Hello,

We rent small circuit board placement machines to workshops and schools. They run long days, get knocked and come back dusty. We need a new pick-and-place head with two nozzles that lift and turn independently: 100 heads a year, each with a spare set of the moving pieces for one nozzle.

The nozzles must stand 18 mm apart, as our feeders do. Each needs 12 mm of lift at 500 mm/s, endless turning at 3,600 degrees a second, and a 1.5 N press for 20 ms in the lower half of the stroke. Read height to 0.02 mm and angle to 0.05 degrees. One nozzle is for chips from 0402 to 1206 and SOT-23, up to 0.1 g; the other is for ICs up to 5 g. Users swap nozzles by hand. A nozzle must survive a 3 N push along its axis, rise by itself when power or air fails, and drain static. It mustn't grow slack with use.

The head should weigh under 450 g and stay within 50 x 50 mm in section and 280 mm in length with the nozzles out, not counting cables, hoses and their plugs. The gantry accelerates at 20 m/s².

Our bracket has four M3 screws in a line, at 0, 16, 36 and 66 mm, and 3 mm dowel holes at 8 and 59 mm. The gantry brings 24 V, 5 V for sensors, air at 5 bar in 4 mm tube, and vacuum at 0.6 bar below atmosphere in 3 x 1.5 mm hose. Average draw should stay near 12 W. Our controller reads RS-422 and holds the amplifiers.

We would like to pay about €2,500 a set, spare included. A small turning, milling and grinding shop will make it. Its finest drill is 0.4 mm, and one fitter does the assembly.

Regards,
Rental fleet manager

The designer's answer:

**What an 18 mm pitch leaves**

Everything that belongs to one nozzle has to live in a strip 18 mm wide. I allow each drive a barrel of 16 mm, which leaves 2 mm between neighbours.

I estimate 20 g for a spindle with its nozzle and push tube, 11 g for its lifting slider and 5 g for the part: 36 g to lift. The gantry's 20 m/s² puts about 25 g x 20 = 0.5 N sideways on the spindle. The hard demands are therefore speed, wear and room.

**One long line per nozzle**

The lift motors could stand in a second row behind the turning motors. The head is about 37 mm deep with one row and its board; another 16 mm row makes 53 mm, over the 50 allowed. The thrust would also act off the spindle's axis.

So each nozzle gets one line: spindle, sliding coupling, turning motor, lift motor. A 3 mm tube runs through the hollow motor and carries both thrust and vacuum. With the nozzles out, the line is 250 mm long.

**A spindle that doesn't wear slack**

A polymer bush is cheap, but its wear shows directly as sideways error at the nozzle. Since 5 bar is there, the spindle floats on air, and the escaping air keeps dust out.

The spindle is 13.47 mm in a 13.5 mm bore, 80 mm long. Air enters a groove on the spindle, passes into its hollow inside and leaves through two rows of six holes. A second groove is vented. Both are 18 mm long, 6 mm more than the stroke, so the block's ports stay over them at any height.

Laser-drilled jets of a few hundredths of a millimetre would permit a tighter, stiffer gap, but they are outside work. At 0.5 N of side load the price decides for drilled 0.4 mm holes and 0.03 mm of clearance on the diameter. I estimate 13 N of capacity in front and 3 N behind at half the gap, still to be tested. H5 and h5 allow 0.046 mm, for which the capacity must be worked out.

**Lifting without a screw**

A screw of 2 mm lead would turn at 15,000 rpm for 500 mm/s. A voice coil has nothing to wind up and gives way in a crash.

The moving coil is 14.8 mm long and the pole 2 mm, so the pole stays inside the winding over 12 mm of stroke, with 0.8 mm over. The coil gives 1.0 to 1.1 N/A in the lower half and 0.6 fully raised.

- **Speed:** at the top, 3 A gives 1.8 N. Less 0.64 N of spring and an estimated 0.14 N of friction, plus 0.35 N of weight, that is 1.37 N on 36 g, or 38 m/s². It reaches 500 mm/s in 3.3 mm.
- **Press:** 1.5 N, plus 0.81 N of spring and 0.14 N of friction, less 0.30 N of weight, takes 2.15 N, or about 2.2 A of the 3 A peak.

The return spring has 48 coils of 0.25 mm wire and is 76 mm long when free. At 0.0146 N/mm it gives 0.64 N raised and 0.81 N lowered. Weight, part and estimated friction come to 0.49 N, so the nozzle rises unpowered. The long, soft spring also saves power: holding a nozzle down takes 0.49 A, or 1.2 W in 4.8 ohm. Half the precompression for the same raised force would take 2.1 W.

The slider runs in a bought polymer liner. A ball bearing in a slot of the steel sleeve stops it from turning, and rubber buffers end the stroke.

**Turning a shaft that also lifts**

Lifting the turning motor too would add its stator, rotor and housing, about 6 + 1.7 + 9 = 16.7 g, and flex three leads at every stroke. The motor therefore stays put, and a coupling lets the spindle slide. A spline needs play to slide, and play spoils the angle.

Instead, two small ball bearings on the motor's finger roll on a steel track on the spindle's finger. Two magnets hold them there with 1.4 N. The pull closes within the coupling, so it puts no net side force on the air bearing. The magnets sit 3.8 mm behind the rollers, which leaves a moment of 1.4 x 3.8 = 5.3 N mm, or under 0.1 N at each row of air holes. The coupling holds 1.4 N x 3.8 mm = 5.3 mN m reckoned to the rollers' inner edges and 6.7 to their centres; the real limit lies between.

The slotless motor gives 2 mN m lasting and 6 peak. With all 33 g of spindle and rotor at 6 mm radius, the inertia is 1.2e-6 kg m². Peak torque then reaches 3,600 degrees a second in 13 ms. The spindle's share is 20/33 of 6, or 3.6 mN m, and about 4.2 with a 5 g part 20 mm square on the nozzle. The coupling passes both.

Behind the motor, two 2.5 x 6 mm bearings in the slider let the push tube turn while it is lifted.

**Nozzles and vacuum**

Both nozzles push onto the same 3 mm spigot, where an O-ring seals and grips, so they change by hand. The chip nozzle has a 0.4 mm bore, and the IC nozzle a 4.2 mm conductive rubber cup. At the rear, the tube's 1.94 mm tail turns in a 2 mm bore as a gap seal, with no lip to wear.

Static drains through stem, tube, conductive bearing grease, slider, spring and yoke cup to the frame. Anodised seats on this path are masked.

**One channel as the datum**

A stock 6063 aluminium channel, 40 x 20 mm, costs less than a frame cut from solid. Its inside, the block's seat and the dowel holes are milled in one set-up. Two dowels pin bracket, channel and block together, and a third lines up the front motor plate.

The 7075 bearing block sits 1.2 mm into the upper flange. Its screw holes end 0.8 mm short of the bore; without that seat they would break in.

**Making a hundred sets**

Nothing here pays for a mould. Round pieces are turned from bar or tube, with fits that belong together cut in one chucking. Plates are milled with bores and outline in one set-up. Spindles are ground and block bores honed after anodising, because the coating would otherwise decide the gap. The spare train uses the same pieces as the other two.

Motors, magnets, bearings, liners, scales and springy washers are bought. A coil maker winds the coils on all three sliders, the spare one included.

**Leads, hoses and boards**

An encoder board inside the channel reads a ring scale on each motor hub. A ribbon takes its signals to an interface board behind the web, which also holds the coil fuses. Motor leads pass the web through 10 mm holes with their plugs on. The coil leads are bound to the vacuum hoses, ride with the sliders, and flex in loops outside.

**Assembly and service**

1. Fit the encoder board and bearing block, then the motor pack.
2. Fit the rear plate with the magnets.
3. Slide the spindles in from the front, then add springs and sliders.
4. Close bearings, nuts and caps while spanners reach them.
5. Slide the sleeves on, lay in hoses and leads, and close with the end plate and two tie rods.
6. Mount the interface board.
7. Measure each ring scale's error against the reference encoder and record its table.

A damaged spindle comes out forwards once end plate, guide roller, sleeve, cap and nut are off.

**Check against the brief**

- **Pitch, stroke, bracket:** met; 18 mm, 12 mm, and the given hole pattern.
- **Size:** met; about 44 x 37 x 250 mm with the nozzles out.
- **Mass:** about 400 g estimated, without the spare train; to be weighed.
- **Lift speed and press:** met by calculation. Fully raised, the net push is only about 1.3 N, which is why the press is rated in the lower half.
- **Turning:** endless, and the speed is met by calculation.
- **Reading:** resolution met; 0.005 mm, and 360/29,184 = 0.012 degrees. Accuracy is to be tested in height and in angle. A ring scale bonded 0.02 mm off centre errs by 0.02/5.8 rad, or 0.2 degrees, where 0.05 is allowed. Each ring's error is therefore measured every 10 degrees over a full turn from its index, against a reference encoder good to 0.01 degrees, and subtracted in the controller. Straight lines between the entries miss the curve by 0.2 x 0.175²/8 = 0.001 degrees. With a count of 0.012 in the table, another in the reading and the reference's 0.01, that makes 0.035. The test must show that the scale's lines, their splitting into 64 counts each, the bearings and the coupling together stay within the other 0.015. This costs a table for each nozzle, and a new one when the spare rotor goes in. Whether the buyer can store and renew it must be asked.
- **Parts:** held at rest, but with limits on motion. A 0402 chip covers the suction hole by only 0.05 mm a side, so it must be picked that close to centre. The feeders' accuracy is still to be asked for; if it falls short, 0402 needs a nozzle of its own with a finer bore, drilled outside, as that bore would hold a 0.1 g part too weakly. The chip nozzle holds 7.5 mN, so a 0.1 g part must be lifted at under 65 m/s². Sideways, 20 m/s² puts 2 mN on 6.5 mN of net grip. That needs friction of 0.31, to be measured on the steel tip; below it, the tip needs a rougher face. The IC cup holds about 1 mN m. A 5 g part 20 mm square slips above 3,000 rad/s², and the motor could give 3,900, so the controller must limit it.
- **3 N push:** met for a steady push; the chip nozzle's tip sees 8 N/mm², and the push tube buckles at about 350 N over its longest free span.
- **Gantry acceleration and wear:** to be tested at both ends of the stroke. With the nozzle out, the front row of air holes is only 4 mm from the block's front; raised, the rear row is 2 mm from its rear.
- **Rising unpowered, static, hand change:** to be tested, the first also without air. If only the air fails, a powered coil still holds its nozzle down: a pressure switch, not in the model yet, must cut the amplifiers.
- **Dust and knocks:** not shown. The optical scales and the magnetic coupling lie open and need a cover, which isn't drawn; a side blow on a nozzle has yet to be calculated.
- **Supplies and signals:** met; 24 V, 5 V for the sensors, 5 bar, the given hose and tube, RS-422.
- **12 W average:** to be tested. All four drives at their lasting current would exceed it. Linear amplifiers draw 0.49 x 24 = 12 W for one nozzle held down. The mean over a placing cycle has to be calculated first; above 12 W, switching amplifiers are needed.
- **Spare set:** met; a whole train with its slider wound, and a third return spring packed loose beside it. A bare slider would have to go to the coil maker before it could lift, so every set bears the price of the third winding and spring.
- **Price:** not costed. Parts, shop hours and outside work, honing included, must be added up before release. The stock channel, drilled air holes and identical trains serve it.

design.py (build123d, millimetres) builds the pieces and their assembly, and ends with product, the parts list, where each made piece names the folder of its shop programs. Its other words: bodies: what moves as one, the first standing still; joins: how the copies of a body hold; joints: a tree, each at 0 in the pose drawn; stops: copies that meet at the end of a range; loops: pins that close a linkage; couples: gears, screws, belts and cables; springs: their two ends; cables: drawn only; order: each copy with the way it comes from, and how far; show: about six seconds of the product at work; along: threaded on before the wire is fixed; beside: lies by the product; part_of: the larger machine; yearly: how many are made in a year; spec: the ratings, loads, sizes and flows of such a product; drives: what moves each axis; tools: tool points with their payload; tolerances: datums, sizes and fits that matter, by piece. Part 1 of 2:

FILE: design.py
"""Twin-spindle placement head: two air-borne nozzles, each lifted by a voice coil and turned by a hollow-shaft motor.

The spindles run along x, nozzles toward -x. Round pieces and plates are built along their own z, which points to the rear.
Copy 1 belongs to the upper spindle, copy 2 to the lower one, copy 3 to the spare train that lies behind the head.
"""
import math

from build123d import *


# ---- Frame
CHANNEL_H, CHANNEL_D, CHANNEL_L, WALL = 40, 20, 204, 2.5  # its inside is milled, so that block and plates share their datums
SLANT_X, SLANT_ANGLE = 182, 40
AXIS_Y, PITCH = 9, 18
MID = CHANNEL_H / 2
WEB_Y = CHANNEL_D - WALL
AXIS_Z = (MID + PITCH / 2, MID - PITCH / 2)
FLANGE_PLAY = 0.2  # block and rear plate bear on the upper flange and the web; the pinned front plate clears both flanges
STROKE = 12
EDGE, LEAD = 0.2, 0.3  # broken edge, lead-in
GLUE, SLIP, PRESS, LOCATE = 0.04, 0.03, 0.02, 0.02  # on diameter
RUN_OUT, REAMING = 0.5, 0.2  # of a reamer past its pin and of the drill past the reamer; what the reamer takes
M16_CLEAR, M2_CLEAR, M25_CLEAR, M3_CLEAR = 1.8, 2.4, 2.7, 3.4
PITCHES = {1.6: 0.35, 2: 0.4, 2.5: 0.45, 3: 0.5, 5: 0.8}  # ISO 261 coarse
FINE = 0.5
MOUNT_X, MOUNT_TAP, MOUNT_DRILL = (8, 24, 44, 74), 5, 6  # gantry face: four M3 through the web into the block; its bracket leaves port and vents open
MOUNT_DOWEL_X, MOUNT_DOWEL, MOUNT_PROUD = (16, 67), (3, 10), 3  # each pins gantry, web and block together
SEAT_DEPTH, SEAT_LIP, SEAT_RUN_OUT = 1.2, 1.2, 10  # the block's seat in the upper flange, which keeps its screws away from the bore
PORT_CLEAR, VENT_CLEAR = 13, 3
LEAD_HOLE, LEAD_X, LEAD_ANGLE, BUSH_WALL = 10, 149.5, 18, 0.3  # a motor's leads pass the web with their plug on

# ---- Bearing block
BLOCK_L, BORE = 80, 13.5
BLOCK_SCREW, BLOCK_SCREW_X, BLOCK_SCREW_OFF = 2.5, (6, 75), 5.5
BLOCK_TAP, BLOCK_DRILL = 2.9, 3.6  # these holes end 0.8 short of the upper bore
REBATE = (SEAT_DEPTH + 0.1, SEAT_LIP + 0.2)  # clears the lip of the seat
PORT_X, PORT, PORT_TAP, PORT_DRILL = 57, 5, 5, 6.2  # M5 air port
FEED_D, FEED_ANGLE, FEED_OFF, FEED_L = 1.2, 25, 1.3, 10  # from the port's floor to each bore
VENT_X, VENT_D = 34, 2

# ---- Air spindle and nozzle stem
SPINDLE_L, SPINDLE_BORE, RELIEF_D = 82, 11, 12.6
SPINDLE_D = BORE - 0.03
RELIEFS = ((31, 49), (54, 72))  # vent groove, supply groove: the long front land is open to the air at both ends
PLUG_D, STEM_PLUG, FINGER_PLUG = 11.5, 2.5, 3
PLUG_PLAY = 0.06  # the plugs are bonded, as a press fit would swell the lands
INLET_Z, INLET_D, INLET_ANGLE = 63, 2, 270
NOZZLE_ROWS, NOZZLES = (16, 78), 6  # the front land bears 13 N and the rear one 3 N at half the gap
NOZZLE_D = 0.4
STEM_NECK_D, STEM_NECK_L = 3.6, 5.5
STEM_BOSS_D, STEM_BOSS_Z, STEM_TAP, STEM_DRILL = 4.2, 5.5, 5, 10
STEM_RELIEF = (2.6, 1.2)  # clears the run-out of the push tube's thread

# ---- Pick-up nozzles: either one pushes on either stem, against its shoulder, and an O-ring seals and grips it
TOOL_D, TOOL_L = 4.2, 8
SOCKET_D, SPIGOT_L, SOCKET_L = 3, 4, 4.2
O_RING, O_GROOVE_W, O_GROOVE_Z = (2, 0.6), 0.8, 2.8  # squeezed 17 %
CHIP_TIP_D, CHIP_CONE_D, CHIP_TIP_L, CHIP_BORE, CHIP_BORE_L = 0.8, 1.6, 0.8, 0.4, 1.2  # for 0402 to 1206 and SOT-23
SUCTION_L, SUCTION_D, SUCTION_DEPTH = 2.2, 3.6, 0.4  # the IC nozzle's rubber cup holds 0.6 N and 1 N mm at 0.6 bar of vacuum
NIPPLE_D, NIPPLE_L, NIPPLE_GRIP = 2, 1.3, 0.1
STEM_L = STEM_NECK_L + TOOL_L  # with its nozzle

# ---- Push tube: thrust and vacuum from the slider to the nozzle
TUBE_D, TUBE_BORE = 3, 1
TUBE_THREAD, TUBE_NOSE = 2.5, 4  # M2.5 at both ends, tightened with 0.06 N m
SEAL_BORE, SEAL_PLAY, SEAL_L = 2, 0.06, 3.5  # the tube's plain tail turns in the slider's cap as a gap seal
TUBE_CLEAR = 3.4

# ---- Sliding coupling: two magnets in the pad hold its two rollers on a steel track, which passes 5.8 mN m without play
COUPLING_D = 12.5
FINGER_L, FINGER_FLANGE, FINGER_FACE = 32, 1, 2.1
FINGER_POCKET = (27, 6, 2.5)  # lightens it
TRACK, TRACK_CORNER = (30.5, 11.6, 0.4), 0.5
TRACK_FACE, TRACK_Z = FINGER_FACE - TRACK[2], (FINGER_FLANGE + FINGER_L) / 2
HUB_X, HUB_L, DRIVER_L, DRIVER_FACE = 130.5, 5.2, 36.5, -3.8
HUB_BORE, HUB_LIP, HUB_LIP_BORE = 6.5, 0.8, 3.6  # the shaft's end stops on the lip
FLEXURE_Z, FLEXURE_L, FLEXURE_T = -6, 4, 0.7  # the motor's finger yields here with 1.7 N/mm, so that the rollers follow the track
SET_SCREW_Z, SET_SCREW_L, SET_SCREW_ANGLES = 3.2, 3, (90, 180)
PAD_X = HUB_X - DRIVER_L
PAD_L, PAD_W, PAD_NOSE = 18, 10.4, (7.2, 4.4)
PAD_GROOVE, PAD_FLOOR = 3.8, -1.9
PAD_ROLLER, PAD_ROLLER_Z, PAD_ROLLER_Y = (1.5, 2.1, 3.3, 4, 2), 2.2, 4.8  # 681XZZ
PAD_ROLLER_X = TRACK_FACE - PAD_ROLLER[3] / 2
PAD_PIN_L, PAD_PIN_GRIP, BOND_PLAY = 4, 0.005, 0.05  # an m6 pin is tight in the roller's inner ring
PAD_MAGNET, PAD_MAGNET_Y, PAD_MAGNET_Z, PAD_GAP = (2, 2), 3.6, 6, 0.25  # together they pull with 1.4 N
PAD_TOP = TRACK_FACE - PAD_GAP
PAD_SCREW_Z, PAD_HOLE, PAD_SINK = (10.2, 15.2), 2.2, 4.6
TRIM_Z = PAD_SCREW_Z[1]  # a set screw in the pad's side trims the rotor's balance
RING_D, RING_BORE, RING_L = 11.6, 9, 3.6  # the angle scale

# ---- Rotary motor
FRONT_PLATE_X, REAR_PLATE_X, PLATE_T, PLATE_CORNER = 140, 175, 4, 0.8
BARREL_D = 16  # motor housings and guide sleeves
HOUSING_X = FRONT_PLATE_X + PLATE_T
HOUSING_L = REAR_PLATE_X - HOUSING_X
HOUSING_BORE, HOUSING_PILOT, HOUSING_STEP = 14.5, 13, 1.5
NOTCH_W, NOTCH_L = 2.5, 5  # for the motor leads
FRONT_SPIGOT, BEARING_LIP, LIP_BORE = 1, 0.5, 9.8
ROTOR_BEARING = (5, 6.6, 9.4, 11, 4)  # MR115: bore, inner ring, outer ring's bore, outside, width
SHAFT_D, SEAT_D, BEARING_W = ROTOR_BEARING[0], ROTOR_BEARING[3], ROTOR_BEARING[4]
SHAFT_BORE, SHAFT_FLAT, SHAFT_FLAT_W = 3.5, 3, 3
ROTOR_L, ROTOR_HUB_D, ROTOR_FLATS, ROTOR_D, ROTOR_MAGNET_L = 12, 6.4, 6.6, 7.6, 9
STATOR_L, STATOR_BORE = 10.5, 8.2
ROTOR_NUT_HEX, ROTOR_NUT_L = 8, 2.5  # ISO 4035
CARRIER_L, CARRIER_SEAT = 3.7, 2.5
WAVE_D, WAVE_BORE, WAVE_T, WAVE_H = 14, 11.4, 0.15, 0.8
FRONT_BEARING_X = FRONT_PLATE_X + BEARING_LIP
ROTOR_X = FRONT_BEARING_X + BEARING_W
REAR_BEARING_X = ROTOR_X + ROTOR_L
ROTOR_NUT_X = REAR_BEARING_X + BEARING_W
CARRIER_X = ROTOR_NUT_X - CARRIER_SEAT
SHAFT_L = ROTOR_NUT_X + ROTOR_NUT_L - HUB_X

# ---- Voice coil: magnet, pole ring and an opposed magnet are centred on one tube, which also guides the greased spring
CUP_X = CARRIER_X + CARRIER_L + WAVE_H
CUP_BORE, CUP_FLOOR, CUP_SPIGOT, CUP_RECESS = 12.1, 3, 1.5, (LIP_BORE, 1)
GUIDE_D, GUIDE_BORE, GUIDE_SEAT = 4.5, 4.1, 1.5
MAGNET_D, MAGNET_L, POLE_L, BUCKING_L = 8.6, 14, 2, 2
MAGNET_BORE = GUIDE_D + BOND_PLAY
GUIDE_L = GUIDE_SEAT + MAGNET_L + POLE_L + BUCKING_L
BUFFER_D, BUFFER_BORE, BUFFER_T = 12, 9, 1
SPRING_D, SPRING_WIRE, SPRING_COILS, SPRING_FREE = 3.9, 0.25, 48, 76  # 0.64 N raised and 0.81 N lowered, against 0.49 N of weight, part and friction
SLEEVE_X = REAR_PLATE_X + PLATE_T
CUP_L = SLEEVE_X + CUP_SPIGOT - CUP_X
MAGNET_X = CUP_X + CUP_FLOOR
GUIDE_X = MAGNET_X - GUIDE_SEAT
SLIDER_X = MAGNET_X + BUFFER_T + STROKE  # raised
SLIDER_L, SLIDER_PLAY = 33.6, 0.06
COIL_D, COIL_L, BOBBIN_D, BOBBIN_RIM, BOBBIN_BORE, BOBBIN_DEPTH = 11.6, 14.8, 9.8, 0.5, 9.1, 17.6
SPRING_SEAT_Z = BOBBIN_DEPTH + 0.4  # a pilot for the spring's end
SLIDER_FLAT, ROLLER_Z, ROLLER_FLAT_END = 5, 20, 25
ROLLER_ANGLE = 35  # up from the open side
SCALE_ANGLE, SCALE_Z, SCALE, SCALE_SEAT, SCALE_GROOVE = 75, 15.5, (0.2, 3, 18), 5.3, 3.1
WIRE_ANGLE, WIRE_GROOVE = ROLLER_ANGLE - 180, 2  # toward the web; the coil's leads are potted in it
SWIVEL_BEARING = (2.5, 3.7, 4.9, 6, 2.6)  # 682XZZ
SWIVEL_Z, SWIVEL_RELIEF, COLLAR_L = 23, 5, 0.6  # a steel collar spreads the inner rings' load on the tube's shoulder
COLLAR_Z = SWIVEL_Z - COLLAR_L
SWIVEL_NUT_Z = SWIVEL_Z + 2 * SWIVEL_BEARING[4]
SWIVEL_NUT_HEX, SWIVEL_NUT_L, SWIVEL_NUT_NOSE = 4, 3.5, (3.6, 0.5)  # tightened in the open, with the slider pushed forward
CAP_THREAD, CAP_NOSE, CAP_NECK, CAP_HEAD_Z, CAP_HEX, CAP_HEAD = 7, 2.5, 1.1, 6.5, 8, 2.5  # a retaining ring's six turns of M7 x 0.5
CAP_PILOT = 1  # how far the cap's nose enters the bearing seat
CAP_TAP_Z = SWIVEL_NUT_Z + CAP_PILOT + 1.5 * FINE  # where the slider's thread ends
CHAMBER_D, CHAMBER_L, SEAL_END = 5, 4, 7.8
BLEED_D, BLEED_R = 0.8, 2.05  # the gap seal draws its air through these two holes, and not through the bearings
BARB_D, BARB_NECK, BARB_L, BARB_BORE = 2.4, 2, 4.4, 1.2  # for 3 x 1.5 silicone hose
BARB_TIP = SWIVEL_NUT_Z + CAP_HEAD_Z + CAP_HEAD + BARB_L
TUBE_L = SLIDER_X + COLLAR_Z - STEM_BOSS_Z  # between its shoulders

# ---- Guide
END_PLATE_X, END_PLATE = 219.5, (37, 20, 2)
SLEEVE_L, SLEEVE_BORE = END_PLATE_X - SLEEVE_X, 14
CUP_NECK = SLEEVE_BORE - SLIP  # pressed through the rear plate, it centres the sleeve
ROLLER = (3, 4.9, 7.3, 9, 2.5)  # MR93
ROLLER_BOSS_D, ROLLER_BOSS_H = 4.8, 0.4  # carries the inner ring
SLOT_W, SLOT_Z = ROLLER[3] + SLIP, (6, 20.5)
LINER_BORE, LINER_L, LINER_Z, LINER_OPENING = 12, 35, 1.8, (-43, 95)  # igus open liner 12 x 14
NUB_D, NUB_H, NUB_Z = 2.5, 0.5, 19.5
NUB_ANGLE = sum(LINER_OPENING) / 2 + 180
WINDOW_Z, WINDOW, WINDOW_PLAY, READ_GAP = 18, (7, 4), 0.06, 0.7  # locates the read head, whose face stays outside the coil's path
READ_FLANGE, READ_SCREW, READ_SCREW_OFF = (15, 4, 0.8), 1.6, 5.7
END_SPIGOT, HOSE_HOLE, HOSE_SLOT = 1.2, 6, 3.4  # hose and leads are laid in from the back edge, and ride through without touching
DOWEL_D, DOWEL_L, DOWEL_R, DOWEL_ANGLE = 2.5, 4, 8.4, 180  # clocks the sleeve
REAR_BUFFER_D, REAR_BUFFER_POCKET, REAR_BUFFER_L = 10, 10.1, 3
REAR_BUFFER_X = SLIDER_X + SWIVEL_NUT_Z + CAP_HEAD_Z + CAP_HEAD
REAR_BUFFER_SEAT = REAR_BUFFER_X + REAR_BUFFER_L - END_PLATE_X + END_SPIGOT
ROD_OFF, ROD_L, ROD_CLEAR = 6.5, 84, 2.2  # tie rods, and the rear plate's screws
PLATE_TAP, PLATE_DRILL = 3.1, 3.7
PLATE_SCREW_OFF, REAR_SCREW_OFF = 14.5, -15.5  # the plates' screws through the web
PLATE_DOWEL_OFF, PLATE_DOWEL = 3.2, (2.5, 5)  # pins the front plate in line with the block

# ---- Boards and wiring
ENCODER_BOARD, ENCODER_BOARD_X, FOIL_T = (34, 31, 0.8), 122.5, 0.2
ENCODER_SCREW_X, ENCODER_HOLE, SENSOR_X = (109, 132), 2.2, 137.2
BOARD, BOARD_X, BOARD_INSET, BOARD_CORNER = (39, 36, 1.6), 176.5, 3.5, 1
SPACER = (2.7, 5, 8)
BOARD_Y = CHANNEL_D + SPACER[2]
BOARD_HOLES = [(BOARD_X + i * (BOARD[0] / 2 - BOARD_INSET), MID + k * (BOARD[1] / 2 - BOARD_INSET)) for i in (-1, 1) for k in (-1, 1)]
SOCKETS = {"signals": (181, 26.5), "power": (176.5, 6), "coil 1": (162.5, 13), "coil 2": (190.5, 13),
           "motor 1": (162.5, 26.5), "motor 2": (162.5, 20), "scale 1": (182.5, 20), "scale 2": (191, 20)}  # x and z
WAYS, WAY_PITCH, WAY_D, RIB_H, RIBBON_BEND = 14, 1.27, 1, 0.1, 1.5
RIBBON_X, RIBBON_W = 120.5, (WAYS - 0.5) * WAY_PITCH
RIBBON_START, RIBBON_TOP = 8, 36.3
RIBBON_WINDOW_Z, RIBBON_WINDOW = 34, (24, 6.5, 1.5)  # the ribbon's plug passes it
RIBBON_NETS = ("GND", "+5V", *[f"T{signal}{k}_{side}" for k in (1, 2) for signal in "ABZ" for side in "PN"])  # the turn axes' RS-422 pairs
PLUG_X, PLUG_Z, PLUG, PLUG_SOCKET = 178.5, 33, (22, 2.8, 5), (22, 4, 5)
PLUG_TONGUE = (18.5, 3, 1.6)
PLUG_PEG, PLUG_PEG_AT = 1.5, (PLUG_X + 9.65, PLUG_Z - 0.53)  # keys the socket in its board
PLUG_Y = BOARD_Y - PLUG_SOCKET[1]
CLIP_X, CLIP_Z, CLIP_POST = 200, 34, (2.7, 5, 11)
CLIP_BORE, CLIP_W, CLIP_T, CLIP_GAP, CLIP_REACH, CLIP_END = 3.2, 10, 0.8, 0.1, 7.5, 11.5

# ---- Pose
LIFT = (0, 1.5)  # how far each nozzle is out
TURN = (40, 120)  # each spindle's finger, up from the open side
SPARE_AT, SPARE_YAW, SPARE_TURN, SPARE_ROLLER = (-4, 113.5), 3, 95, -17  # the spare train has the same pieces as the two in the head
SPARE_SPRING_AT = (60, 103)  # its return spring lies loose beside it, at its free length

UP = (Align.CENTER, Align.CENTER, Align.MIN)
DOWN = (Align.CENTER, Align.CENTER, Align.MAX)
OUTWARD = (Align.MIN, Align.CENTER, Align.MIN)
INWARD = (Align.MAX, Align.CENTER, Align.MIN)
AXES = [(PITCH / 2, 0), (-PITCH / 2, 0)]  # in a plate, whose x points up and whose y points to the open side
RODS = [(0, ROD_OFF), (0, -ROD_OFF)]
PLATE_TOP, PLATE_BACK = MID - WALL, AXIS_Y - WEB_Y
BLOCK_TOP = PLATE_TOP + SEAT_DEPTH


def polar(r, angle):
    return r * math.cos(math.radians(angle)), r * math.sin(math.radians(angle))


def tap_drill(d):
    return d - PITCHES[d]


def half_section(*corners):
    """The sketch of a turned piece, from corners (diameter, z) or (diameter, z, chamfer)."""
    points = [Vector(c[0] / 2, c[1]) for c in corners]
    outline = []
    for k, corner in enumerate(corners):
        here = points[k]
        if len(corner) == 3:
            outline += [here + (other - here).normalized() * corner[2] for other in (points[k - 1], points[(k + 1) % len(points)])]
        else:
            outline.append(here)
    return Plane.XZ * Face(Wire.make_polygon(outline))


def radial(r, z, angle=0):
    """A plane at radius r whose normal points away from the axis; its x runs along the axis."""
    return Plane(origin=(*polar(r, angle), z), x_dir=(0, 0, 1), z_dir=(*polar(1, angle), 0))


def plate_outline(top=PLATE_TOP):
    """The section of the block and the cross plates, inside the channel."""
    low = -PLATE_TOP + FLANGE_PLAY
    return Face(Wire.make_polygon([(low, PLATE_BACK), (top, PLATE_BACK), (top, AXIS_Y), (low, AXIS_Y)]))


def from_top(y, z, top=PLATE_TOP):
    """A place on the face of block or plate that lies under the upper flange."""
    return Plane(origin=(top, y, z), z_dir=(1, 0, 0))


def from_back(x, z):
    """A place on the face of block or plate that lies on the web."""
    return Plane(origin=(x, PLATE_BACK, z), z_dir=(0, -1, 0))


def drill_point(d):
    return d / 2 / math.tan(math.radians(70))


def blind_thread(d, tapped, drilled, point=True):
    """The sketch of a tapped blind hole that goes down from z = 0."""
    core = tap_drill(d)
    tip = drill_point(core) if point else 0
    return half_section((0, 0), (d, 0), (d, -tapped), (core, -tapped), (core, -drilled), (0, -drilled - tip))


def blind_pin_hole(d, length):
    """The sketch of a reamed blind hole that takes this length of a pin."""
    reamed, drilled, core = length + RUN_OUT, length + 2 * RUN_OUT, d - REAMING
    return half_section((0, 0), (d + LOCATE, 0), (d + LOCATE, -reamed), (core, -reamed), (core, -drilled), (0, -drilled - drill_point(core)))


# ---- Frame

LEAD_Z = [MID + side * (PITCH / 2 + (CHANNEL_D - WALL / 2 - AXIS_Y) * math.tan(math.radians(LEAD_ANGLE))) for side in (1, -1)]
FLANGE_HOLES = {M25_CLEAR: [(x, AXIS_Y + side * BLOCK_SCREW_OFF) for x in BLOCK_SCREW_X for side in (-1, 1)],
                M2_CLEAR: [(REAR_PLATE_X + PLATE_T / 2, AXIS_Y + side * ROD_OFF) for side in (-1, 1)]}
WEB_HOLES = {PORT_CLEAR: [(PORT_X, MID)], VENT_CLEAR: [(VENT_X, z) for z in AXIS_Z], LEAD_HOLE: [(LEAD_X, z) for z in LEAD_Z],
             M3_CLEAR: [(x, MID) for x in MOUNT_X],
             M2_CLEAR: [*[(FRONT_PLATE_X + PLATE_T / 2, MID + side * PLATE_SCREW_OFF) for side in (-1, 1)], (REAR_PLATE_X + PLATE_T / 2, MID + REAR_SCREW_OFF)]}
WEB_DOWELS = {MOUNT_DOWEL[0]: [(x, MID) for x in MOUNT_DOWEL_X], PLATE_DOWEL[0]: [(FRONT_PLATE_X + PLATE_T / 2, MID + PLATE_DOWEL_OFF)]}
BLOCK_PINNED, PLATE_PINNED = MOUNT_DOWEL[1] - MOUNT_PROUD - WALL, PLATE_DOWEL[1] - WALL
WEB_THREADS = {2.5: [*BOARD_HOLES, (CLIP_X, CLIP_Z)], 2: [(x, MID) for x in ENCODER_SCREW_X]}
SLANT_Y = (CHANNEL_L - SLANT_X) * math.tan(math.radians(SLANT_ANGLE))


def make_channel():
    back = Plane.XZ.offset(-CHANNEL_D)
    with BuildPart() as channel:
        with BuildSketch():
            Polygon((0, 0), (SLANT_X, 0), (CHANNEL_L, SLANT_Y), (CHANNEL_L, CHANNEL_D), (0, CHANNEL_D), align=None)
        extrude(amount=CHANNEL_H)
        with Locations((0, 0, WALL)):
            Box(CHANNEL_L, WEB_Y, CHANNEL_H - 2 * WALL, align=Align.MIN, mode=Mode.SUBTRACT)
        with BuildSketch(Plane.XZ.offset(-WEB_Y)):
            with Locations((0, MID + BLOCK_TOP - SEAT_RUN_OUT)):
                SlotCenterToCenter(2 * BLOCK_L, 2 * SEAT_RUN_OUT)
        extrude(amount=WEB_Y - SEAT_LIP, mode=Mode.SUBTRACT)
        with BuildSketch(Plane.XY.offset(CHANNEL_H)):
            for d, places in FLANGE_HOLES.items():
                with Locations(*places):
                    Circle(d / 2)
        extrude(amount=-WALL, mode=Mode.SUBTRACT)
        with BuildSketch(back):
            for d, places in [*WEB_HOLES.items(), *WEB_THREADS.items(), *[(pin - PRESS, places) for pin, places in WEB_DOWELS.items()]]:
                with Locations(*places):
                    Circle(d / 2)
            with Locations((RIBBON_X, RIBBON_WINDOW_Z)):
                RectangleRounded(*RIBBON_WINDOW)
        extrude(amount=WALL, mode=Mode.SUBTRACT)
    return channel.part


def feed_hole(side):
    """Where a slanted feed hole crosses the port's mouth, and its way in."""
    return (-side * FEED_OFF, PLATE_BACK, PORT_X), (*polar(1, 90 - side * FEED_ANGLE), 0)


def make_bearing_block():
    screw_hole = revolve(blind_thread(BLOCK_SCREW, BLOCK_TAP, BLOCK_DRILL), Axis.Z)
    mount_hole = revolve(blind_thread(3, MOUNT_TAP, MOUNT_DRILL), Axis.Z)
    pin_hole = revolve(blind_pin_hole(MOUNT_DOWEL[0], BLOCK_PINNED), Axis.Z)
    port = revolve(blind_thread(PORT, PORT_TAP, PORT_DRILL), Axis.Z)
    with BuildPart() as block:
        extrude(plate_outline(BLOCK_TOP), BLOCK_L, dir=(0, 0, 1))
        with Locations((BLOCK_TOP, AXIS_Y)):
            Box(*REBATE, BLOCK_L, align=(Align.MAX, Align.MAX, Align.MIN), mode=Mode.SUBTRACT)
        with Locations(*AXES):
            Hole(BORE / 2)
        chamfer(block.edges().filter_by(GeomType.CIRCLE), LEAD)
        with Locations(*[from_top(side * BLOCK_SCREW_OFF, z, BLOCK_TOP) for z in BLOCK_SCREW_X for side in (-1, 1)]):
            add(screw_hole, mode=Mode.SUBTRACT)
        with Locations(*[from_back(0, z) for z in MOUNT_X]):
            add(mount_hole, mode=Mode.SUBTRACT)
        with Locations(*[from_back(0, z) for z in MOUNT_DOWEL_X]):
            add(pin_hole, mode=Mode.SUBTRACT)
        with Locations(from_back(0, PORT_X)):
            add(port, mode=Mode.SUBTRACT)
        for side in (-1, 1):
            mouth, way = feed_hole(side)
            with Locations(Plane(origin=mouth, z_dir=way)):
                Cylinder(FEED_D / 2, FEED_L, align=UP, mode=Mode.SUBTRACT)
        with Locations(*[from_back(x, VENT_X) for x, _ in AXES]):
            Cylinder(VENT_D / 2, -PLATE_BACK, align=DOWN, mode=Mode.SUBTRACT)
    return block.part


def make_front_plate():
    top = PLATE_T + FRONT_SPIGOT
    screw_hole = revolve(blind_thread(2, PLATE_TAP, PLATE_DRILL), Axis.Z)
    pin_hole = revolve(blind_pin_hole(PLATE_DOWEL[0], PLATE_PINNED), Axis.Z)
    with BuildPart() as plate:
        extrude(plate_outline(PLATE_TOP - FLANGE_PLAY), PLATE_T, dir=(0, 0, 1))
        fillet(plate.edges().filter_by(Axis.Z), PLATE_CORNER)
        with Locations(*AXES):
            Cylinder((HOUSING_PILOT - SLIP) / 2, top, align=UP)
        with Locations(*[(x, y, top) for x, y in AXES]):
            CounterBoreHole(LIP_BORE / 2, SEAT_D / 2, top - BEARING_LIP)
        chamfer(plate.edges().group_by(Axis.Z)[-1], LEAD)
        with Locations(*RODS):
            Hole(2 / 2)
        with Locations(*[from_back(side * PLATE_SCREW_OFF, PLATE_T / 2) for side in (-1, 1)]):
            add(screw_hole, mode=Mode.SUBTRACT)
        with Locations(from_back(PLATE_DOWEL_OFF, PLATE_T / 2)):
            add(pin_hole, mode=Mode.SUBTRACT)
        with Locations(*[Pos(*axis) * radial(0, PLATE_T / 2, 90).location for axis in AXES]):
            Cylinder(2 / 2, AXIS_Y, align=UP, mode=Mode.SUBTRACT)  # a set screw keeps each outer ring from creeping
    return plate.part


def make_rear_plate():
    screw_hole = revolve(blind_thread(2, PLATE_TAP, PLATE_DRILL, point=False), Axis.Z)
    with BuildPart() as plate:
        extrude(plate_outline(), PLATE_T, dir=(0, 0, 1))
        fillet(plate.edges().filter_by(Axis.Z), PLATE_CORNER)
        with Locations(*AXES):
            Hole((CUP_NECK - PRESS) / 2)
        with Locations(*RODS):
            Hole(ROD_CLEAR / 2)
        with Locations(*[from_top(y, PLATE_T / 2) for _, y in RODS], from_back(REAR_SCREW_OFF, PLATE_T / 2)):
            add(screw_hole, mode=Mode.SUBTRACT)
    return plate.part


END_DOWELS = [(x + dx, y + dy) for x, y in AXES for dx, dy in [polar(DOWEL_R, 90 - ROLLER_ANGLE + DOWEL_ANGLE)]]
END_PLATE_MID = AXIS_Y - END_PLATE[1] / 2


def make_end_plate():
    with BuildPart() as plate:
        with Locations((0, END_PLATE_MID)):
            Box(*END_PLATE, align=UP)
        with Locations(*AXES):
            Cylinder((SLEEVE_BORE - SLIP) / 2, END_SPIGOT, align=DOWN)
        chamfer(plate.edges().group_by(Axis.Z)[0], LEAD)
        with Locations(*[(x, y, -END_SPIGOT) for x, y in AXES]):
            Cylinder(REAR_BUFFER_POCKET / 2, REAR_BUFFER_SEAT, align=UP, mode=Mode.SUBTRACT)
            Box(HOSE_SLOT, END_PLATE[1], END_SPIGOT + END_PLATE[2], align=(Align.CENTER, Align.MAX, Align.MIN), mode=Mode.SUBTRACT)
        for d, places in ((HOSE_HOLE, AXES), (ROD_CLEAR, RODS), (DOWEL_D - PRESS, END_DOWELS)):
            with Locations(*places):
                Hole(d / 2)
    return plate.part


# ---- Spindle

def make_air_spindle():
    lands = [corner for a, b in RELIEFS for corner in ((SPINDLE_D, a), (RELIEF_D, a), (RELIEF_D, b), (SPINDLE_D, b))]
    rear_seat = SPINDLE_L - FINGER_PLUG - 0.5
    with BuildPart() as spindle:
        revolve(half_section((SPINDLE_BORE, STEM_PLUG), (PLUG_D, STEM_PLUG), (PLUG_D, 0, LEAD), (SPINDLE_D, 0, 0.4), *lands,
                             (SPINDLE_D, SPINDLE_L, 0.4), (PLUG_D, SPINDLE_L, LEAD), (PLUG_D, rear_seat), (SPINDLE_BORE, rear_seat)), Axis.Z)
        with Locations(radial(BORE / 2, INLET_Z, INLET_ANGLE)):
            Hole(INLET_D / 2, depth=3)
        with Locations(*[radial(BORE / 2, z, k * 360 / NOZZLES) for z in NOZZLE_ROWS for k in range(NOZZLES)]):
            Hole(NOZZLE_D / 2, depth=3)
    return spindle.part


O_GROOVE = tuple(-STEM_NECK_L - O_GROOVE_Z + side * O_GROOVE_W / 2 for side in (-1, 1))


def make_nozzle_stem():
    plug, spigot, core = PLUG_D - PLUG_PLAY, SOCKET_D - LOCATE, tap_drill(TUBE_THREAD)
    tip, floor = -STEM_NECK_L - SPIGOT_L, STEM_BOSS_Z - STEM_DRILL
    with BuildPart() as stem:
        revolve(half_section((TUBE_BORE, tip), (spigot, tip, EDGE), (spigot, O_GROOVE[0]), (O_RING[0], O_GROOVE[0]), (O_RING[0], O_GROOVE[1]), (spigot, O_GROOVE[1]),
                             (spigot, -STEM_NECK_L), (STEM_NECK_D, -STEM_NECK_L), (STEM_NECK_D, 0),
                             (plug, 0), (plug, STEM_PLUG, LEAD), (STEM_BOSS_D, STEM_PLUG), (STEM_BOSS_D, STEM_BOSS_Z, EDGE),
                             (TUBE_THREAD, STEM_BOSS_Z), (TUBE_THREAD, STEM_BOSS_Z - STEM_TAP), (core, STEM_BOSS_Z - STEM_TAP),
                             (core, floor), (TUBE_BORE, floor - drill_point(core - TUBE_BORE))), Axis.Z)
        with Locations((0, 0, STEM_BOSS_Z)):
            Hole(STEM_RELIEF[0] / 2, depth=STEM_RELIEF[1])
    return stem.part


def nozzle_socket():
    """What the two nozzles share: the corners from the barrel's rear edge, through the reamed socket, to the vacuum bore."""
    core, floor = SOCKET_D - REAMING, -SOCKET_L - RUN_OUT
    return [(TOOL_D, 0, EDGE), (SOCKET_D, 0, 0.15), (SOCKET_D, -SOCKET_L), (core, -SOCKET_L), (core, floor), (TUBE_BORE, floor - drill_point(core - TUBE_BORE))]


def make_chip_nozzle():
    barrel, throat = CHIP_TIP_L - TOOL_L, CHIP_BORE_L - TOOL_L
    with BuildPart() as nozzle:
        revolve(half_section((CHIP_BORE, -TOOL_L), (CHIP_TIP_D, -TOOL_L), (CHIP_CONE_D, barrel), (TOOL_D, barrel, LEAD), *nozzle_socket(),
                             (TUBE_BORE, throat), (CHIP_BORE, throat - drill_point(TUBE_BORE - CHIP_BORE))), Axis.Z)
    return nozzle.part


def make_ic_nozzle():
    barrel = SUCTION_L - TOOL_L
    with BuildPart() as nozzle:
        revolve(half_section((TUBE_BORE, barrel - NIPPLE_L), (NIPPLE_D, barrel - NIPPLE_L, EDGE), (NIPPLE_D, barrel), (TOOL_D, barrel), *nozzle_socket()), Axis.Z)
    return nozzle.part


def make_spindle_finger():
    plug, hole = PLUG_D - PLUG_PLAY, TUBE_D + SLIP
    with BuildPart() as finger:
        revolve(half_section((hole, -FINGER_PLUG, LEAD), (plug, -FINGER_PLUG, LEAD), (plug, 0), (COUPLING_D, 0), (COUPLING_D, FINGER_L, LEAD), (hole, FINGER_L)), Axis.Z)
        with Locations((FINGER_FACE, 0, FINGER_FLANGE)):
            Box(COUPLING_D, COUPLING_D, FINGER_L, align=INWARD, mode=Mode.SUBTRACT)
        with BuildSketch(radial(FINGER_FACE, TRACK_Z)):
            SlotOverall(*FINGER_POCKET[:2])
        extrude(amount=FINGER_POCKET[2], mode=Mode.SUBTRACT)
    return finger.part


def make_finger_track():
    with BuildPart() as track:
        with BuildSketch():
            RectangleRounded(*TRACK[:2], TRACK_CORNER)
        extrude(amount=TRACK[2])
    return track.part


TUBE_TAIL = TUBE_L + COLLAR_L + 2 * SWIVEL_BEARING[4] + SWIVEL_NUT_L  # where the rear thread ends
TUBE_END = TUBE_TAIL + SEAL_L


def make_push_tube():
    seal = SEAL_BORE - SEAL_PLAY
    with BuildPart() as tube:
        revolve(half_section((TUBE_BORE, -TUBE_NOSE), (TUBE_THREAD, -TUBE_NOSE, LEAD), (TUBE_THREAD, 0), (TUBE_D, 0), (TUBE_D, TUBE_L),
                             (TUBE_THREAD, TUBE_L), (TUBE_THREAD, TUBE_TAIL - LEAD), (seal, TUBE_TAIL), (seal, TUBE_END, LEAD), (TUBE_BORE, TUBE_END)), Axis.Z)
    return tube.part


def make_swivel_collar():
    return make_ring(TUBE_THREAD + SLIP, SWIVEL_BEARING[1], COLLAR_L)


def make_swivel_nut():
    corners, (nose, shoulder) = SWIVEL_NUT_HEX / math.cos(math.radians(30)), SWIVEL_NUT_NOSE
    with BuildPart() as nut:
        revolve(half_section((TUBE_THREAD, 0), (nose, 0, 0.1), (nose, shoulder), (corners, shoulder), (corners, SWIVEL_NUT_L, LEAD), (TUBE_THREAD, SWIVEL_NUT_L)), Axis.Z)
        with BuildSketch():
            RegularPolygon(SWIVEL_NUT_HEX / 2, 6, major_radius=False)
        extrude(amount=SWIVEL_NUT_L, mode=Mode.INTERSECT)
    return nut.part


# ---- Rotary drive

def make_motor_finger():
    seat, end = RING_BORE - GLUE, HUB_L + RING_L
    with BuildPart() as finger:
        revolve(half_section((0, -DRIVER_L), (COUPLING_D, -DRIVER_L, LEAD), (COUPLING_D, HUB_L), (seat, HUB_L), (seat, end, LEAD),
                             (HUB_BORE, end, LEAD), (HUB_BORE, HUB_LIP), (HUB_LIP_BORE, HUB_LIP), (HUB_LIP_BORE, 0), (0, 0)), Axis.Z)
        for floor, z, length in ((DRIVER_FACE, -DRIVER_L, DRIVER_L), (FLEXURE_T - COUPLING_D / 2, FLEXURE_Z, FLEXURE_L)):
            with Locations((floor, 0, z)):
                Box(COUPLING_D, COUPLING_D, length, align=OUTWARD, mode=Mode.SUBTRACT)
        with Locations(*[radial(COUPLING_D / 2, z - DRIVER_L, 180) for z in PAD_SCREW_Z]):
            Hole(2 / 2, depth=COUPLING_D / 2)
        with Locations(*[radial(COUPLING_D / 2, SET_SCREW_Z, angle) for angle in SET_SCREW_ANGLES]):
            Hole(2 / 2, depth=COUPLING_D / 2 - 1)
    return finger.part


def across_pad(y, z, side=1):
    """A plane at the rollers' height, whose normal points out of one side of the pad."""
    return Plane(origin=(PAD_ROLLER_X, side * y, z), z_dir=(0, side, 0))


def make_slide_pad():
    height = PAD_TOP - DRIVER_FACE
    with BuildPart() as pad:
        with Locations((DRIVER_FACE, 0, 0)):
            Box(height, PAD_NOSE[0], PAD_NOSE[1], align=OUTWARD)
        with Locations((DRIVER_FACE, 0, PAD_NOSE[1])):
            Box(height, PAD_W, PAD_L - PAD_NOSE[1], align=OUTWARD)
        with Locations((PAD_FLOOR, 0)):
            Box(height, PAD_GROOVE, PAD_L, align=OUTWARD, mode=Mode.SUBTRACT)
        with Locations(*[radial(PAD_FLOOR, z) for z in PAD_SCREW_Z]):
            CounterSinkHole(PAD_HOLE / 2, PAD_SINK / 2, counter_sink_angle=90)
        with Locations(*[radial(PAD_TOP, PAD_MAGNET_Z).location * Pos(0, side * PAD_MAGNET_Y) for side in (-1, 1)]):
            Hole((PAD_MAGNET[0] + BOND_PLAY) / 2, depth=PAD_MAGNET[1])
        with Locations(across_pad(0, PAD_ROLLER_Z)):
            Hole((PAD_ROLLER[0] + BOND_PLAY) / 2)
        with Locations(across_pad(PAD_W / 2, TRIM_Z)):
            Hole(2 / 2, depth=PAD_W / 2)
    return pad.part


def make_rotor_shaft():
    end, journal = HUB_BORE - LOCATE, FRONT_BEARING_X - HUB_X
    with BuildPart() as shaft:
        revolve(half_section((SHAFT_BORE, HUB_LIP), (end, HUB_LIP, LEAD), (end, journal), (SHAFT_D, journal), (SHAFT_D, SHAFT_L, LEAD), (SHAFT_BORE, SHAFT_L)), Axis.Z)
        with Locations(*[radial(SHAFT_FLAT, SET_SCREW_Z, angle) for angle in SET_SCREW_ANGLES]):
            Box(SHAFT_FLAT_W, SHAFT_D, SHAFT_D, align=UP, mode=Mode.SUBTRACT)
    return shaft.part


def make_bearing_carrier():
    d = HOUSING_BORE - 0.04
    with BuildPart() as carrier:
        revolve(half_section((SEAT_D, 0, LEAD), (d, 0, LEAD), (d, CARRIER_L, EDGE), (LIP_BORE, CARRIER_L), (LIP_BORE, CARRIER_SEAT),
                             (SEAT_D, CARRIER_SEAT)), Axis.Z)
    return carrier.part


def make_motor_housing():
    with BuildPart() as housing:
        revolve(half_section((HOUSING_PILOT, 0, LEAD), (BARREL_D, 0, EDGE), (BARREL_D, HOUSING_L), (HOUSING_BORE, HOUSING_L, LEAD),
                             (HOUSING_BORE, HOUSING_STEP), (HOUSING_PILOT, HOUSING_STEP)), Axis.Z)
        with BuildSketch(radial(BARREL_D / 2, 0)):
            SlotOverall(2 * NOTCH_L, NOTCH_W)
        extrude(amount=-BARREL_D / 4, mode=Mode.SUBTRACT)
    return housing.part


# ---- Lift

def make_yoke_cup():
    body, shoulder, seat = HOUSING_BORE - SLIP, REAR_PLATE_X - CUP_X, CUP_FLOOR - GUIDE_SEAT
    with BuildPart() as cup:
        revolve(half_section((TUBE_CLEAR, CUP_RECESS[1]), CUP_RECESS, (CUP_RECESS[0], 0), (body, 0, LEAD), (body, shoulder),
                             (CUP_NECK, shoulder), (CUP_NECK, CUP_L, LEAD), (CUP_BORE, CUP_L), (CUP_BORE, CUP_FLOOR),
                             (MAGNET_BORE, CUP_FLOOR), (MAGNET_BORE, seat), (TUBE_CLEAR, seat)), Axis.Z)
    return cup.part


def make_guide_tube():
    return make_ring(GUIDE_BORE, GUIDE_D, GUIDE_L)


def make_pole_ring():
    with BuildPart() as pole:
        revolve(half_section((MAGNET_BORE, 0), (MAGNET_D, 0, 0.1), (MAGNET_D, POLE_L, 0.1), (MAGNET_BORE, POLE_L, LEAD)), Axis.Z)
    return pole.part


def make_slider():
    d, body, seat = LINER_BORE - SLIDER_PLAY, BOBBIN_RIM + COIL_L, SWIVEL_BEARING[3]
    core, bore_end, relief = CAP_THREAD - FINE, SWIVEL_NUT_Z + CAP_PILOT, COLLAR_Z - LEAD
    with BuildPart() as slider:
        revolve(half_section((BOBBIN_BORE, 0), (COIL_D, 0, EDGE), (COIL_D, BOBBIN_RIM), (BOBBIN_D, BOBBIN_RIM), (BOBBIN_D, body), (d, body),
                             (d, SLIDER_L, 0.4), (CAP_THREAD, SLIDER_L), (CAP_THREAD, CAP_TAP_Z), (core, CAP_TAP_Z), (core, bore_end),
                             (seat, bore_end), (seat, SWIVEL_Z), (SWIVEL_RELIEF, SWIVEL_Z), (SWIVEL_RELIEF, relief), (TUBE_CLEAR, relief),
                             (TUBE_CLEAR, SPRING_SEAT_Z), (GUIDE_BORE, SPRING_SEAT_Z), (GUIDE_BORE, BOBBIN_DEPTH), (BOBBIN_BORE, BOBBIN_DEPTH)), Axis.Z)
        for angle, floor, end, width in ((0, SLIDER_FLAT, ROLLER_FLAT_END, d), (SCALE_ANGLE, SCALE_SEAT, SLIDER_L, SCALE_GROOVE), (WIRE_ANGLE, SLIDER_FLAT, SLIDER_L, WIRE_GROOVE)):
            with Locations(radial(floor, (body + end) / 2, angle)):
                Box(end - body, width, d, align=UP, mode=Mode.SUBTRACT)
        with Locations(radial(SLIDER_FLAT, ROLLER_Z)):
            Cylinder(ROLLER_BOSS_D / 2, ROLLER_BOSS_H, align=UP)
            Hole(3 / 2, depth=SLIDER_FLAT)
    return slider.part


BLEEDS = [polar(BLEED_R, angle) for angle in (90, 270)]


def make_slider_cap():
    nose, neck, top = SWIVEL_BEARING[3] - SLIP, CAP_HEAD_Z - CAP_NECK, CAP_HEAD_Z + CAP_HEAD
    corners, tip = CAP_HEX / math.cos(math.radians(30)), top + BARB_L
    with BuildPart() as cap:
        revolve(half_section((CHAMBER_D, 0), (nose, 0, EDGE), (nose, CAP_NOSE), (CAP_THREAD, CAP_NOSE, LEAD), (CAP_THREAD, neck), (CAP_THREAD - 0.8, neck),
                             (CAP_THREAD - 0.8, CAP_HEAD_Z), (corners, CAP_HEAD_Z), (corners, top, 0.5), (BARB_NECK, top), (BARB_NECK, tip - 2),
                             (BARB_D, tip - 2), (BARB_NECK - 0.1, tip), (BARB_BORE, tip), (BARB_BORE, SEAL_END + 0.1), (SEAL_BORE, SEAL_END),
                             (SEAL_BORE, CHAMBER_L), (CHAMBER_D, CHAMBER_L)), Axis.Z)
        with BuildSketch():
            RegularPolygon(CAP_HEX / 2, 6, major_radius=False)
        extrude(amount=tip, mode=Mode.INTERSECT)
        with Locations(*BLEEDS):
            Hole(BLEED_D / 2)
    return cap.part


DOWEL_NOTCH = (DOWEL_L - END_PLATE[2] + 1, DOWEL_D + 0.1)
READ_SCREWS = [(side * READ_SCREW_OFF, 0) for side in (-1, 1)]


def make_guide_sleeve():
    with BuildPart() as sleeve:
        revolve(half_section((SLEEVE_BORE, 0, LEAD), (BARREL_D, 0), (BARREL_D, SLEEVE_L), (SLEEVE_BORE, SLEEVE_L, LEAD)), Axis.Z)
        with BuildSketch(radial(BARREL_D / 2, sum(SLOT_Z) / 2)):
            SlotCenterToCenter(SLOT_Z[1] - SLOT_Z[0], SLOT_W)
        with BuildSketch(radial(BARREL_D / 2, WINDOW_Z, SCALE_ANGLE)):
            SlotOverall(*WINDOW)
            with Locations(*READ_SCREWS):
                Circle(READ_SCREW / 2)
        with BuildSketch(radial(BARREL_D / 2, SLEEVE_L, DOWEL_ANGLE)):
            SlotOverall(2 * DOWEL_NOTCH[0], DOWEL_NOTCH[1])
        with BuildSketch(radial(BARREL_D / 2, LINER_Z + NUB_Z, NUB_ANGLE)):
            Circle(NUB_D / 2)
        extrude(amount=-BARREL_D / 4, mode=Mode.SUBTRACT)
    return sleeve.part


def make_ring(bore, outside, length):
    """Washers, spacers, buffers, magnets and windings."""
    with BuildPart() as ring:
        with BuildSketch():
            Circle(outside / 2)
            Circle(bore / 2, mode=Mode.SUBTRACT)
        extrude(amount=length)
    return ring.part


def make_front_buffer():
    return make_ring(BUFFER_BORE, BUFFER_D, BUFFER_T)


def make_rear_buffer():
    with BuildPart() as buffer:
        with BuildSketch():
            Circle(REAR_BUFFER_D / 2)
            Circle(HOSE_HOLE / 2, mode=Mode.SUBTRACT)
            Rectangle(REAR_BUFFER_D, HOSE_SLOT, align=(Align.MIN, Align.CENTER), mode=Mode.SUBTRACT)
        extrude(amount=REAR_BUFFER_L)
    return buffer.part


SPRING_L = SLIDER_X + SPRING_SEAT_Z - GUIDE_X  # raised


def make_return_spring(lift=0):
    return make_ring(SPRING_D - 2 * SPRING_WIRE, SPRING_D, SPRING_L - lift)


# ---- Boards

def make_board(size, hole, places):
    with BuildPart() as board:
        with BuildSketch():
            RectangleRounded(size[0], size[1], BOARD_CORNER)
            with Locations(*places):
                Circle(hole / 2, mode=Mode.SUBTRACT)
        extrude(amount=size[2])
    return board.part


ENCODER_HOLES = [(x - ENCODER_BOARD_X, 0) for x in ENCODER_SCREW_X]


def make_encoder_board():
    return make_board(ENCODER_BOARD, ENCODER_HOLE, ENCODER_HOLES)


def make_insulating_foil():
    return make_board((*ENCODER_BOARD[:2], FOIL_T), M2_CLEAR, ENCODER_HOLES)


def on_board(x, z):
    """A place of the head, on the interface board as seen from behind."""
    return BOARD_X - x, z - MID


def make_interface_board():
    with BuildPart() as board:
        add(make_board(BOARD, M25_CLEAR, [on_board(*place) for place in BOARD_HOLES]))
        with Locations(on_board(*PLUG_PEG_AT)):
            Hole(PLUG_PEG / 2)
    return board.part


# ---- Bought parts

def make_inner_ring(bearing):
    bore, shoulder, _, _, width = bearing
    with BuildPart() as ring:
        revolve(half_section((bore, 0, 0.15), (shoulder, 0), (shoulder, width), (bore, width, 0.15)), Axis.Z)
    return ring.part


def make_outer_ring(bearing):
    """With its two shields."""
    _, shoulder, rim, outside, width = bearing
    shield, sunk = shoulder + 0.1, 0.3
    with BuildPart() as ring:
        revolve(half_section((shield, sunk), (rim, sunk), (rim, 0), (outside, 0, 0.15), (outside, width, 0.15), (rim, width),
                             (rim, width - sunk), (shield, width - sunk)), Axis.Z)
    return ring.part


def make_motor_stator():
    with BuildPart() as stator:
        d = HOUSING_BORE - GLUE
        revolve(half_section((STATOR_BORE, 0), (d, 0, LEAD), (d, STATOR_L, LEAD), (STATOR_BORE, STATOR_L)), Axis.Z)
    return stator.part


def make_motor_rotor():
    """Four magnet faces on a steel hub."""
    with BuildPart() as rotor:
        with BuildSketch(Plane.XY.offset((ROTOR_L - ROTOR_MAGNET_L) / 2)):
            Circle(ROTOR_D / 2)
            Rectangle(ROTOR_FLATS, ROTOR_FLATS, mode=Mode.INTERSECT)
        extrude(amount=ROTOR_MAGNET_L)
        Cylinder(ROTOR_HUB_D / 2, ROTOR_L, align=UP)
        Hole((SHAFT_D + GLUE) / 2)
    return rotor.part


def make_wave_washer():
    turns, wave = [math.radians(10 * k) for k in range(36)], (WAVE_H - WAVE_T) / 2
    rims = [Edge.make_spline([(d / 2 * math.cos(a), d / 2 * math.sin(a), wave + wave * math.cos(3 * a)) for a in turns], periodic=True) for d in (WAVE_BORE, WAVE_D)]
    with BuildPart() as washer:
        extrude(Face.make_surface_from_curves(*rims), amount=WAVE_T, dir=(0, 0, 1))
    return washer.part


def make_open_liner():
    outside, wrap = SLEEVE_BORE - PRESS, 360 - LINER_OPENING[1] + LINER_OPENING[0]
    with BuildPart() as liner:
        revolve(half_section((LINER_BORE, 0, LEAD), (outside, 0, EDGE), (outside, LINER_L, EDGE), (LINER_BORE, LINER_L, LEAD)).rotate(Axis.Z, LINER_OPENING[1]), Axis.Z, wrap)
        with Locations(*[radial(LINER_BORE / 2 + 0.3, LINER_L / 2, NUB_ANGLE + 36 * k) for k in range(-2, 3)]):
            Box(LINER_L, 1.2, 1, align=DOWN, mode=Mode.SUBTRACT)  # dirt channels between the ribs
        with Locations(radial(SLEEVE_BORE / 2 + NUB_H, NUB_Z, NUB_ANGLE)):
            Cylinder((NUB_D - 0.1) / 2, NUB_H + 0.3, align=DOWN)
    return liner.part


def make_linear_scale():
    with BuildPart() as strip:
        Box(*SCALE, align=OUTWARD)
    return strip.part


def make_read_head():
    """Its nose fills the sleeve's window, and its flange is curved to the sleeve."""
    top, face = BARREL_D / 2 + READ_FLANGE[2], SCALE_SEAT + SCALE[0] + READ_GAP
    with BuildPart() as head:
        with BuildSketch(radial(top, 0)):
            SlotOverall(*READ_FLANGE[:2])
            with Locations(*READ_SCREWS):
                Circle(M16_CLEAR / 2, mode=Mode.SUBTRACT)
        extrude(amount=face - top)
        Cylinder(BARREL_D / 2, 2 * READ_FLANGE[0], mode=Mode.SUBTRACT)
        with BuildSketch(radial(top, 0)):
            SlotOverall(WINDOW[0] - WINDOW_PLAY, WINDOW[1] - WINDOW_PLAY)
        extrude(amount=face - top)
    return head.part


def make_o_ring():
    with BuildPart() as ring:
        Torus(sum(O_RING) / 2, O_RING[1] / 2)
    return ring.part

def make_suction_cup():
    """Its lip lies on z = 0."""
    bore = NIPPLE_D - NIPPLE_GRIP
    with BuildPart() as cup:
        revolve(half_section((SUCTION_D, 0), (TOOL_D, 0, 0.1), (TOOL_D, SUCTION_L), (bore, SUCTION_L), (bore, SUCTION_DEPTH)), Axis.Z)
    return cup.part


def ribbon_section(plane):
    """One rib over each wire, on both faces."""
    step, level = WAY_PITCH / 2, (WAY_D - RIB_H) / 2
    crests = [((k - WAYS + 1) * step, (-1) ** k * RIB_H / 2) for k in range(2 * WAYS - 1)]
    arcs = [Edge.make_three_point_arc((x - step / 2, side * level), (x, side * (level + rise)), (x + step / 2, side * level)) for x, rise in crests for side in (1, -1)]
    ends = [Edge.make_line((x, level), (x, -level)) for x in (crests[0][0] - step / 2, crests[-1][0] + step / 2)]
    return plane * Face(Wire(arcs + ends))


RIBBON_Y = [CHANNEL_D + 0.55 + k * (WAY_D + 0.1) for k in range(3)]  # its three layers behind the web


def make_ribbon_cable():
    """From the encoder board round the bay and through the web; behind it, folded twice to its plug."""
    board, low, front = WEB_Y - FOIL_T - ENCODER_BOARD[2] - WAY_D / 2, WALL + 0.55, WAY_D / 2
    top, bottom = MID + RIBBON_W / 2, MID - RIBBON_W / 2
    first = Plane(origin=(RIBBON_X, 0, MID), x_dir=(0, 1, 0), z_dir=(1, 0, 1))
    second = Plane(origin=(PLUG_X, 0, MID), x_dir=(0, 1, 0), z_dir=(-1, 0, 1))
    run = extrude(ribbon_section(Plane(origin=(RIBBON_X - RIBBON_W, RIBBON_Y[1], MID), x_dir=(0, 0, 1), z_dir=(1, 0, 0))), PLUG_X - RIBBON_X + 2 * RIBBON_W, dir=(1, 0, 0))
    rise = extrude(ribbon_section(Plane((PLUG_X, RIBBON_Y[2], bottom - 1))), PLUG_Z + PLUG[2] / 2 - bottom + 1, dir=(0, 0, 1))
    with BuildPart() as ribbon:
        with BuildLine(Plane.YZ.offset(RIBBON_X)) as path:
            FilletPolyline((board, RIBBON_START), (board, low), (front, low), (front, RIBBON_TOP), (RIBBON_Y[0], RIBBON_TOP),
                           (RIBBON_Y[0], bottom - 1), radius=RIBBON_BEND)
        sweep(ribbon_section(Plane((RIBBON_X, board, RIBBON_START))), path.line)
        with Locations(first.location * Pos(CHANNEL_D, 0, 0)):
            Box(WAY_D + 1, 2 * top, top, align=(Align.MIN, Align.CENTER, Align.MAX), mode=Mode.SUBTRACT)
        add(run.split(first).split(second))
        add(rise.split(second))
        for fold, y, way in ((RIBBON_X, sum(RIBBON_Y[:2]) / 2, (1, 0, -1)), (PLUG_X, sum(RIBBON_Y[1:]) / 2, (1, 0, 1))):
            with Locations(Plane(origin=(fold, y, MID), z_dir=way)):
                Cylinder(WAY_D + 0.07, (RIBBON_W - 1) * math.sqrt(2))
    return ribbon.part


def make_ribbon_plug():
    """Its face at y = 0 lies on its socket."""
    with BuildPart() as plug:
        Box(*PLUG, align=(Align.CENTER, Align.MAX, Align.CENTER))
        Box(*PLUG_TONGUE, align=(Align.CENTER, Align.MIN, Align.CENTER))
        with Locations((0, RIBBON_Y[2] - PLUG_Y, 0)):
            Box(RIBBON_W, WAY_D, PLUG[2], mode=Mode.SUBTRACT)
    return plug.part


def make_ribbon_socket():
    with BuildPart() as socket:
        Box(*PLUG_SOCKET, align=(Align.CENTER, Align.MIN, Align.CENTER))
        Box(*PLUG_TONGUE[:2], PLUG_TONGUE[2] - PRESS, align=(Align.CENTER, Align.MIN, Align.CENTER), mode=Mode.SUBTRACT)  # its contacts grip the tongue
    return socket.part


def make_cable_clip():
    r, bend = (CLIP_BORE + CLIP_T) / 2, 1 + CLIP_T / 2
    centre, upper = r + CLIP_T / 2, 1.5 * CLIP_T + CLIP_GAP
    fall = math.degrees(math.asin((centre - upper - bend) / (r + bend)))
    foot = polar(r + bend, fall)[0]
    with BuildPart() as clip:
        with BuildLine(Plane.XZ) as path:
            Line((CLIP_END, CLIP_T / 2), (0, CLIP_T / 2))
            CenterArc((0, centre), r, -90, -270 - fall)
            CenterArc((foot, upper + bend), bend, 180 - fall, 90 + fall)
            Line((foot, upper), (CLIP_END, upper))
        with BuildSketch(Plane(origin=(CLIP_END, 0, CLIP_T / 2), x_dir=(0, 1, 0), z_dir=(-1, 0, 0))):
            Rectangle(CLIP_W, CLIP_T)
        sweep(path=path.line)
        with Locations((CLIP_REACH, 0)):
            Hole(M25_CLEAR / 2)
        fillet(clip.edges().filter_by(Axis.Z).group_by(Axis.X)[-1], 0.4 * CLIP_W)
    return clip.part


def make_bush(hole, length):
    """Lines a hole that leads pass; its flange lies on z = 0."""
    d, bore = hole - GLUE, hole - 2 * BUSH_WALL
    with BuildPart() as bush:
        revolve(half_section((bore, -length), (d, -length, 0.1), (d, 0), (hole + 1, 0), (hole + 1, 0.4), (bore, 0.4, 0.1)), Axis.Z)
    return bush.part


def make_air_fitting():
    """M5 push-in fitting for 4 mm tube."""
    with BuildPart() as fitting:
        with BuildSketch():
            RegularPolygon(10 / 2, 6, major_radius=False)
        extrude(amount=4)
        revolve(half_section((0, -4), (PORT, -4, 0.5), (PORT, 0), (9.8, 0), (9.8, 14.5, 0.6), (5.9, 14.5), (5.9, 15.6), (8, 15.6), (8, 16.7, LEAD), (0, 16.7)), Axis.Z)
        with Locations((0, 0, 16.7)):
            CounterBoreHole(2.5 / 2, 4.2 / 2, 15)
    return fitting.part


def make_screw(d, length, head, high, key=0, slot=0):
    """A cap screw with a key size, a slotted pan head with a slot width, else a pan head with a cross recess."""
    crown = 0.1 * high if key else 0.55 * high
    with BuildPart() as screw:
        revolve(half_section((0, -length), (d, -length, 0.12 * d), (d, 0), (head, 0), (head, high), (0, high)), Axis.Z)
        fillet(screw.edges().group_by(Axis.Z)[-1].filter_by(GeomType.CIRCLE), crown)
        with BuildSketch(Plane.XY.offset(high)):
            if key:
                RegularPolygon(key / 2, 6, major_radius=False)
            elif slot:
                Rectangle(2 * head, slot)
            else:
                Rectangle(d, d / 4)
                Rectangle(d / 4, d)
        extrude(amount=-0.5 * high, mode=Mode.SUBTRACT)
    return screw.part


def make_headless_screw(d, length, key, head=0):
    """A set screw or, with a head's diameter, a countersunk screw."""
    top = ((d, (d - head) / 2), (head, 0)) if head else ((d, 0),)
    with BuildPart() as screw:
        revolve(half_section((0, -length), (d, -length, 0.12 * d), *top, (0, 0)), Axis.Z)
        with BuildSketch():
            RegularPolygon(key / 2, 6, major_radius=False)
        extrude(amount=-0.9, mode=Mode.SUBTRACT)
    return screw.part


def make_pin(d, start, end):
    with BuildPart() as pin:
        revolve(half_section((0, start), (d, start, 0.1 * d), (d, end, 0.1 * d), (0, end)), Axis.Z)
    return pin.part


def make_nut(d, flats, high):
    with BuildPart() as nut:
        with BuildSketch():
            RegularPolygon(flats / 2, 6, major_radius=False)
        extrude(amount=high)
        revolve(half_section((d, 0), (1.2 * flats, 0, 0.1 * flats), (1.2 * flats, high, 0.1 * flats), (d, high)), Axis.Z, mode=Mode.INTERSECT)
    return nut.part


# ---- Places

SPARE_SAG = math.degrees(math.atan((HOUSING_BORE - BORE) / 2 / CARRIER_X))
LINES = [Location((0, AXIS_Y, AXIS_Z[0])), Location((0, AXIS_Y, AXIS_Z[1])), Location((*SPARE_AT, SPINDLE_D / 2)) * Rot(0, 0, SPARE_YAW) * Rot(0, -SPARE_SAG, 0)]
HEAD, TRAINS = (0, 1), (0, 1, 2)
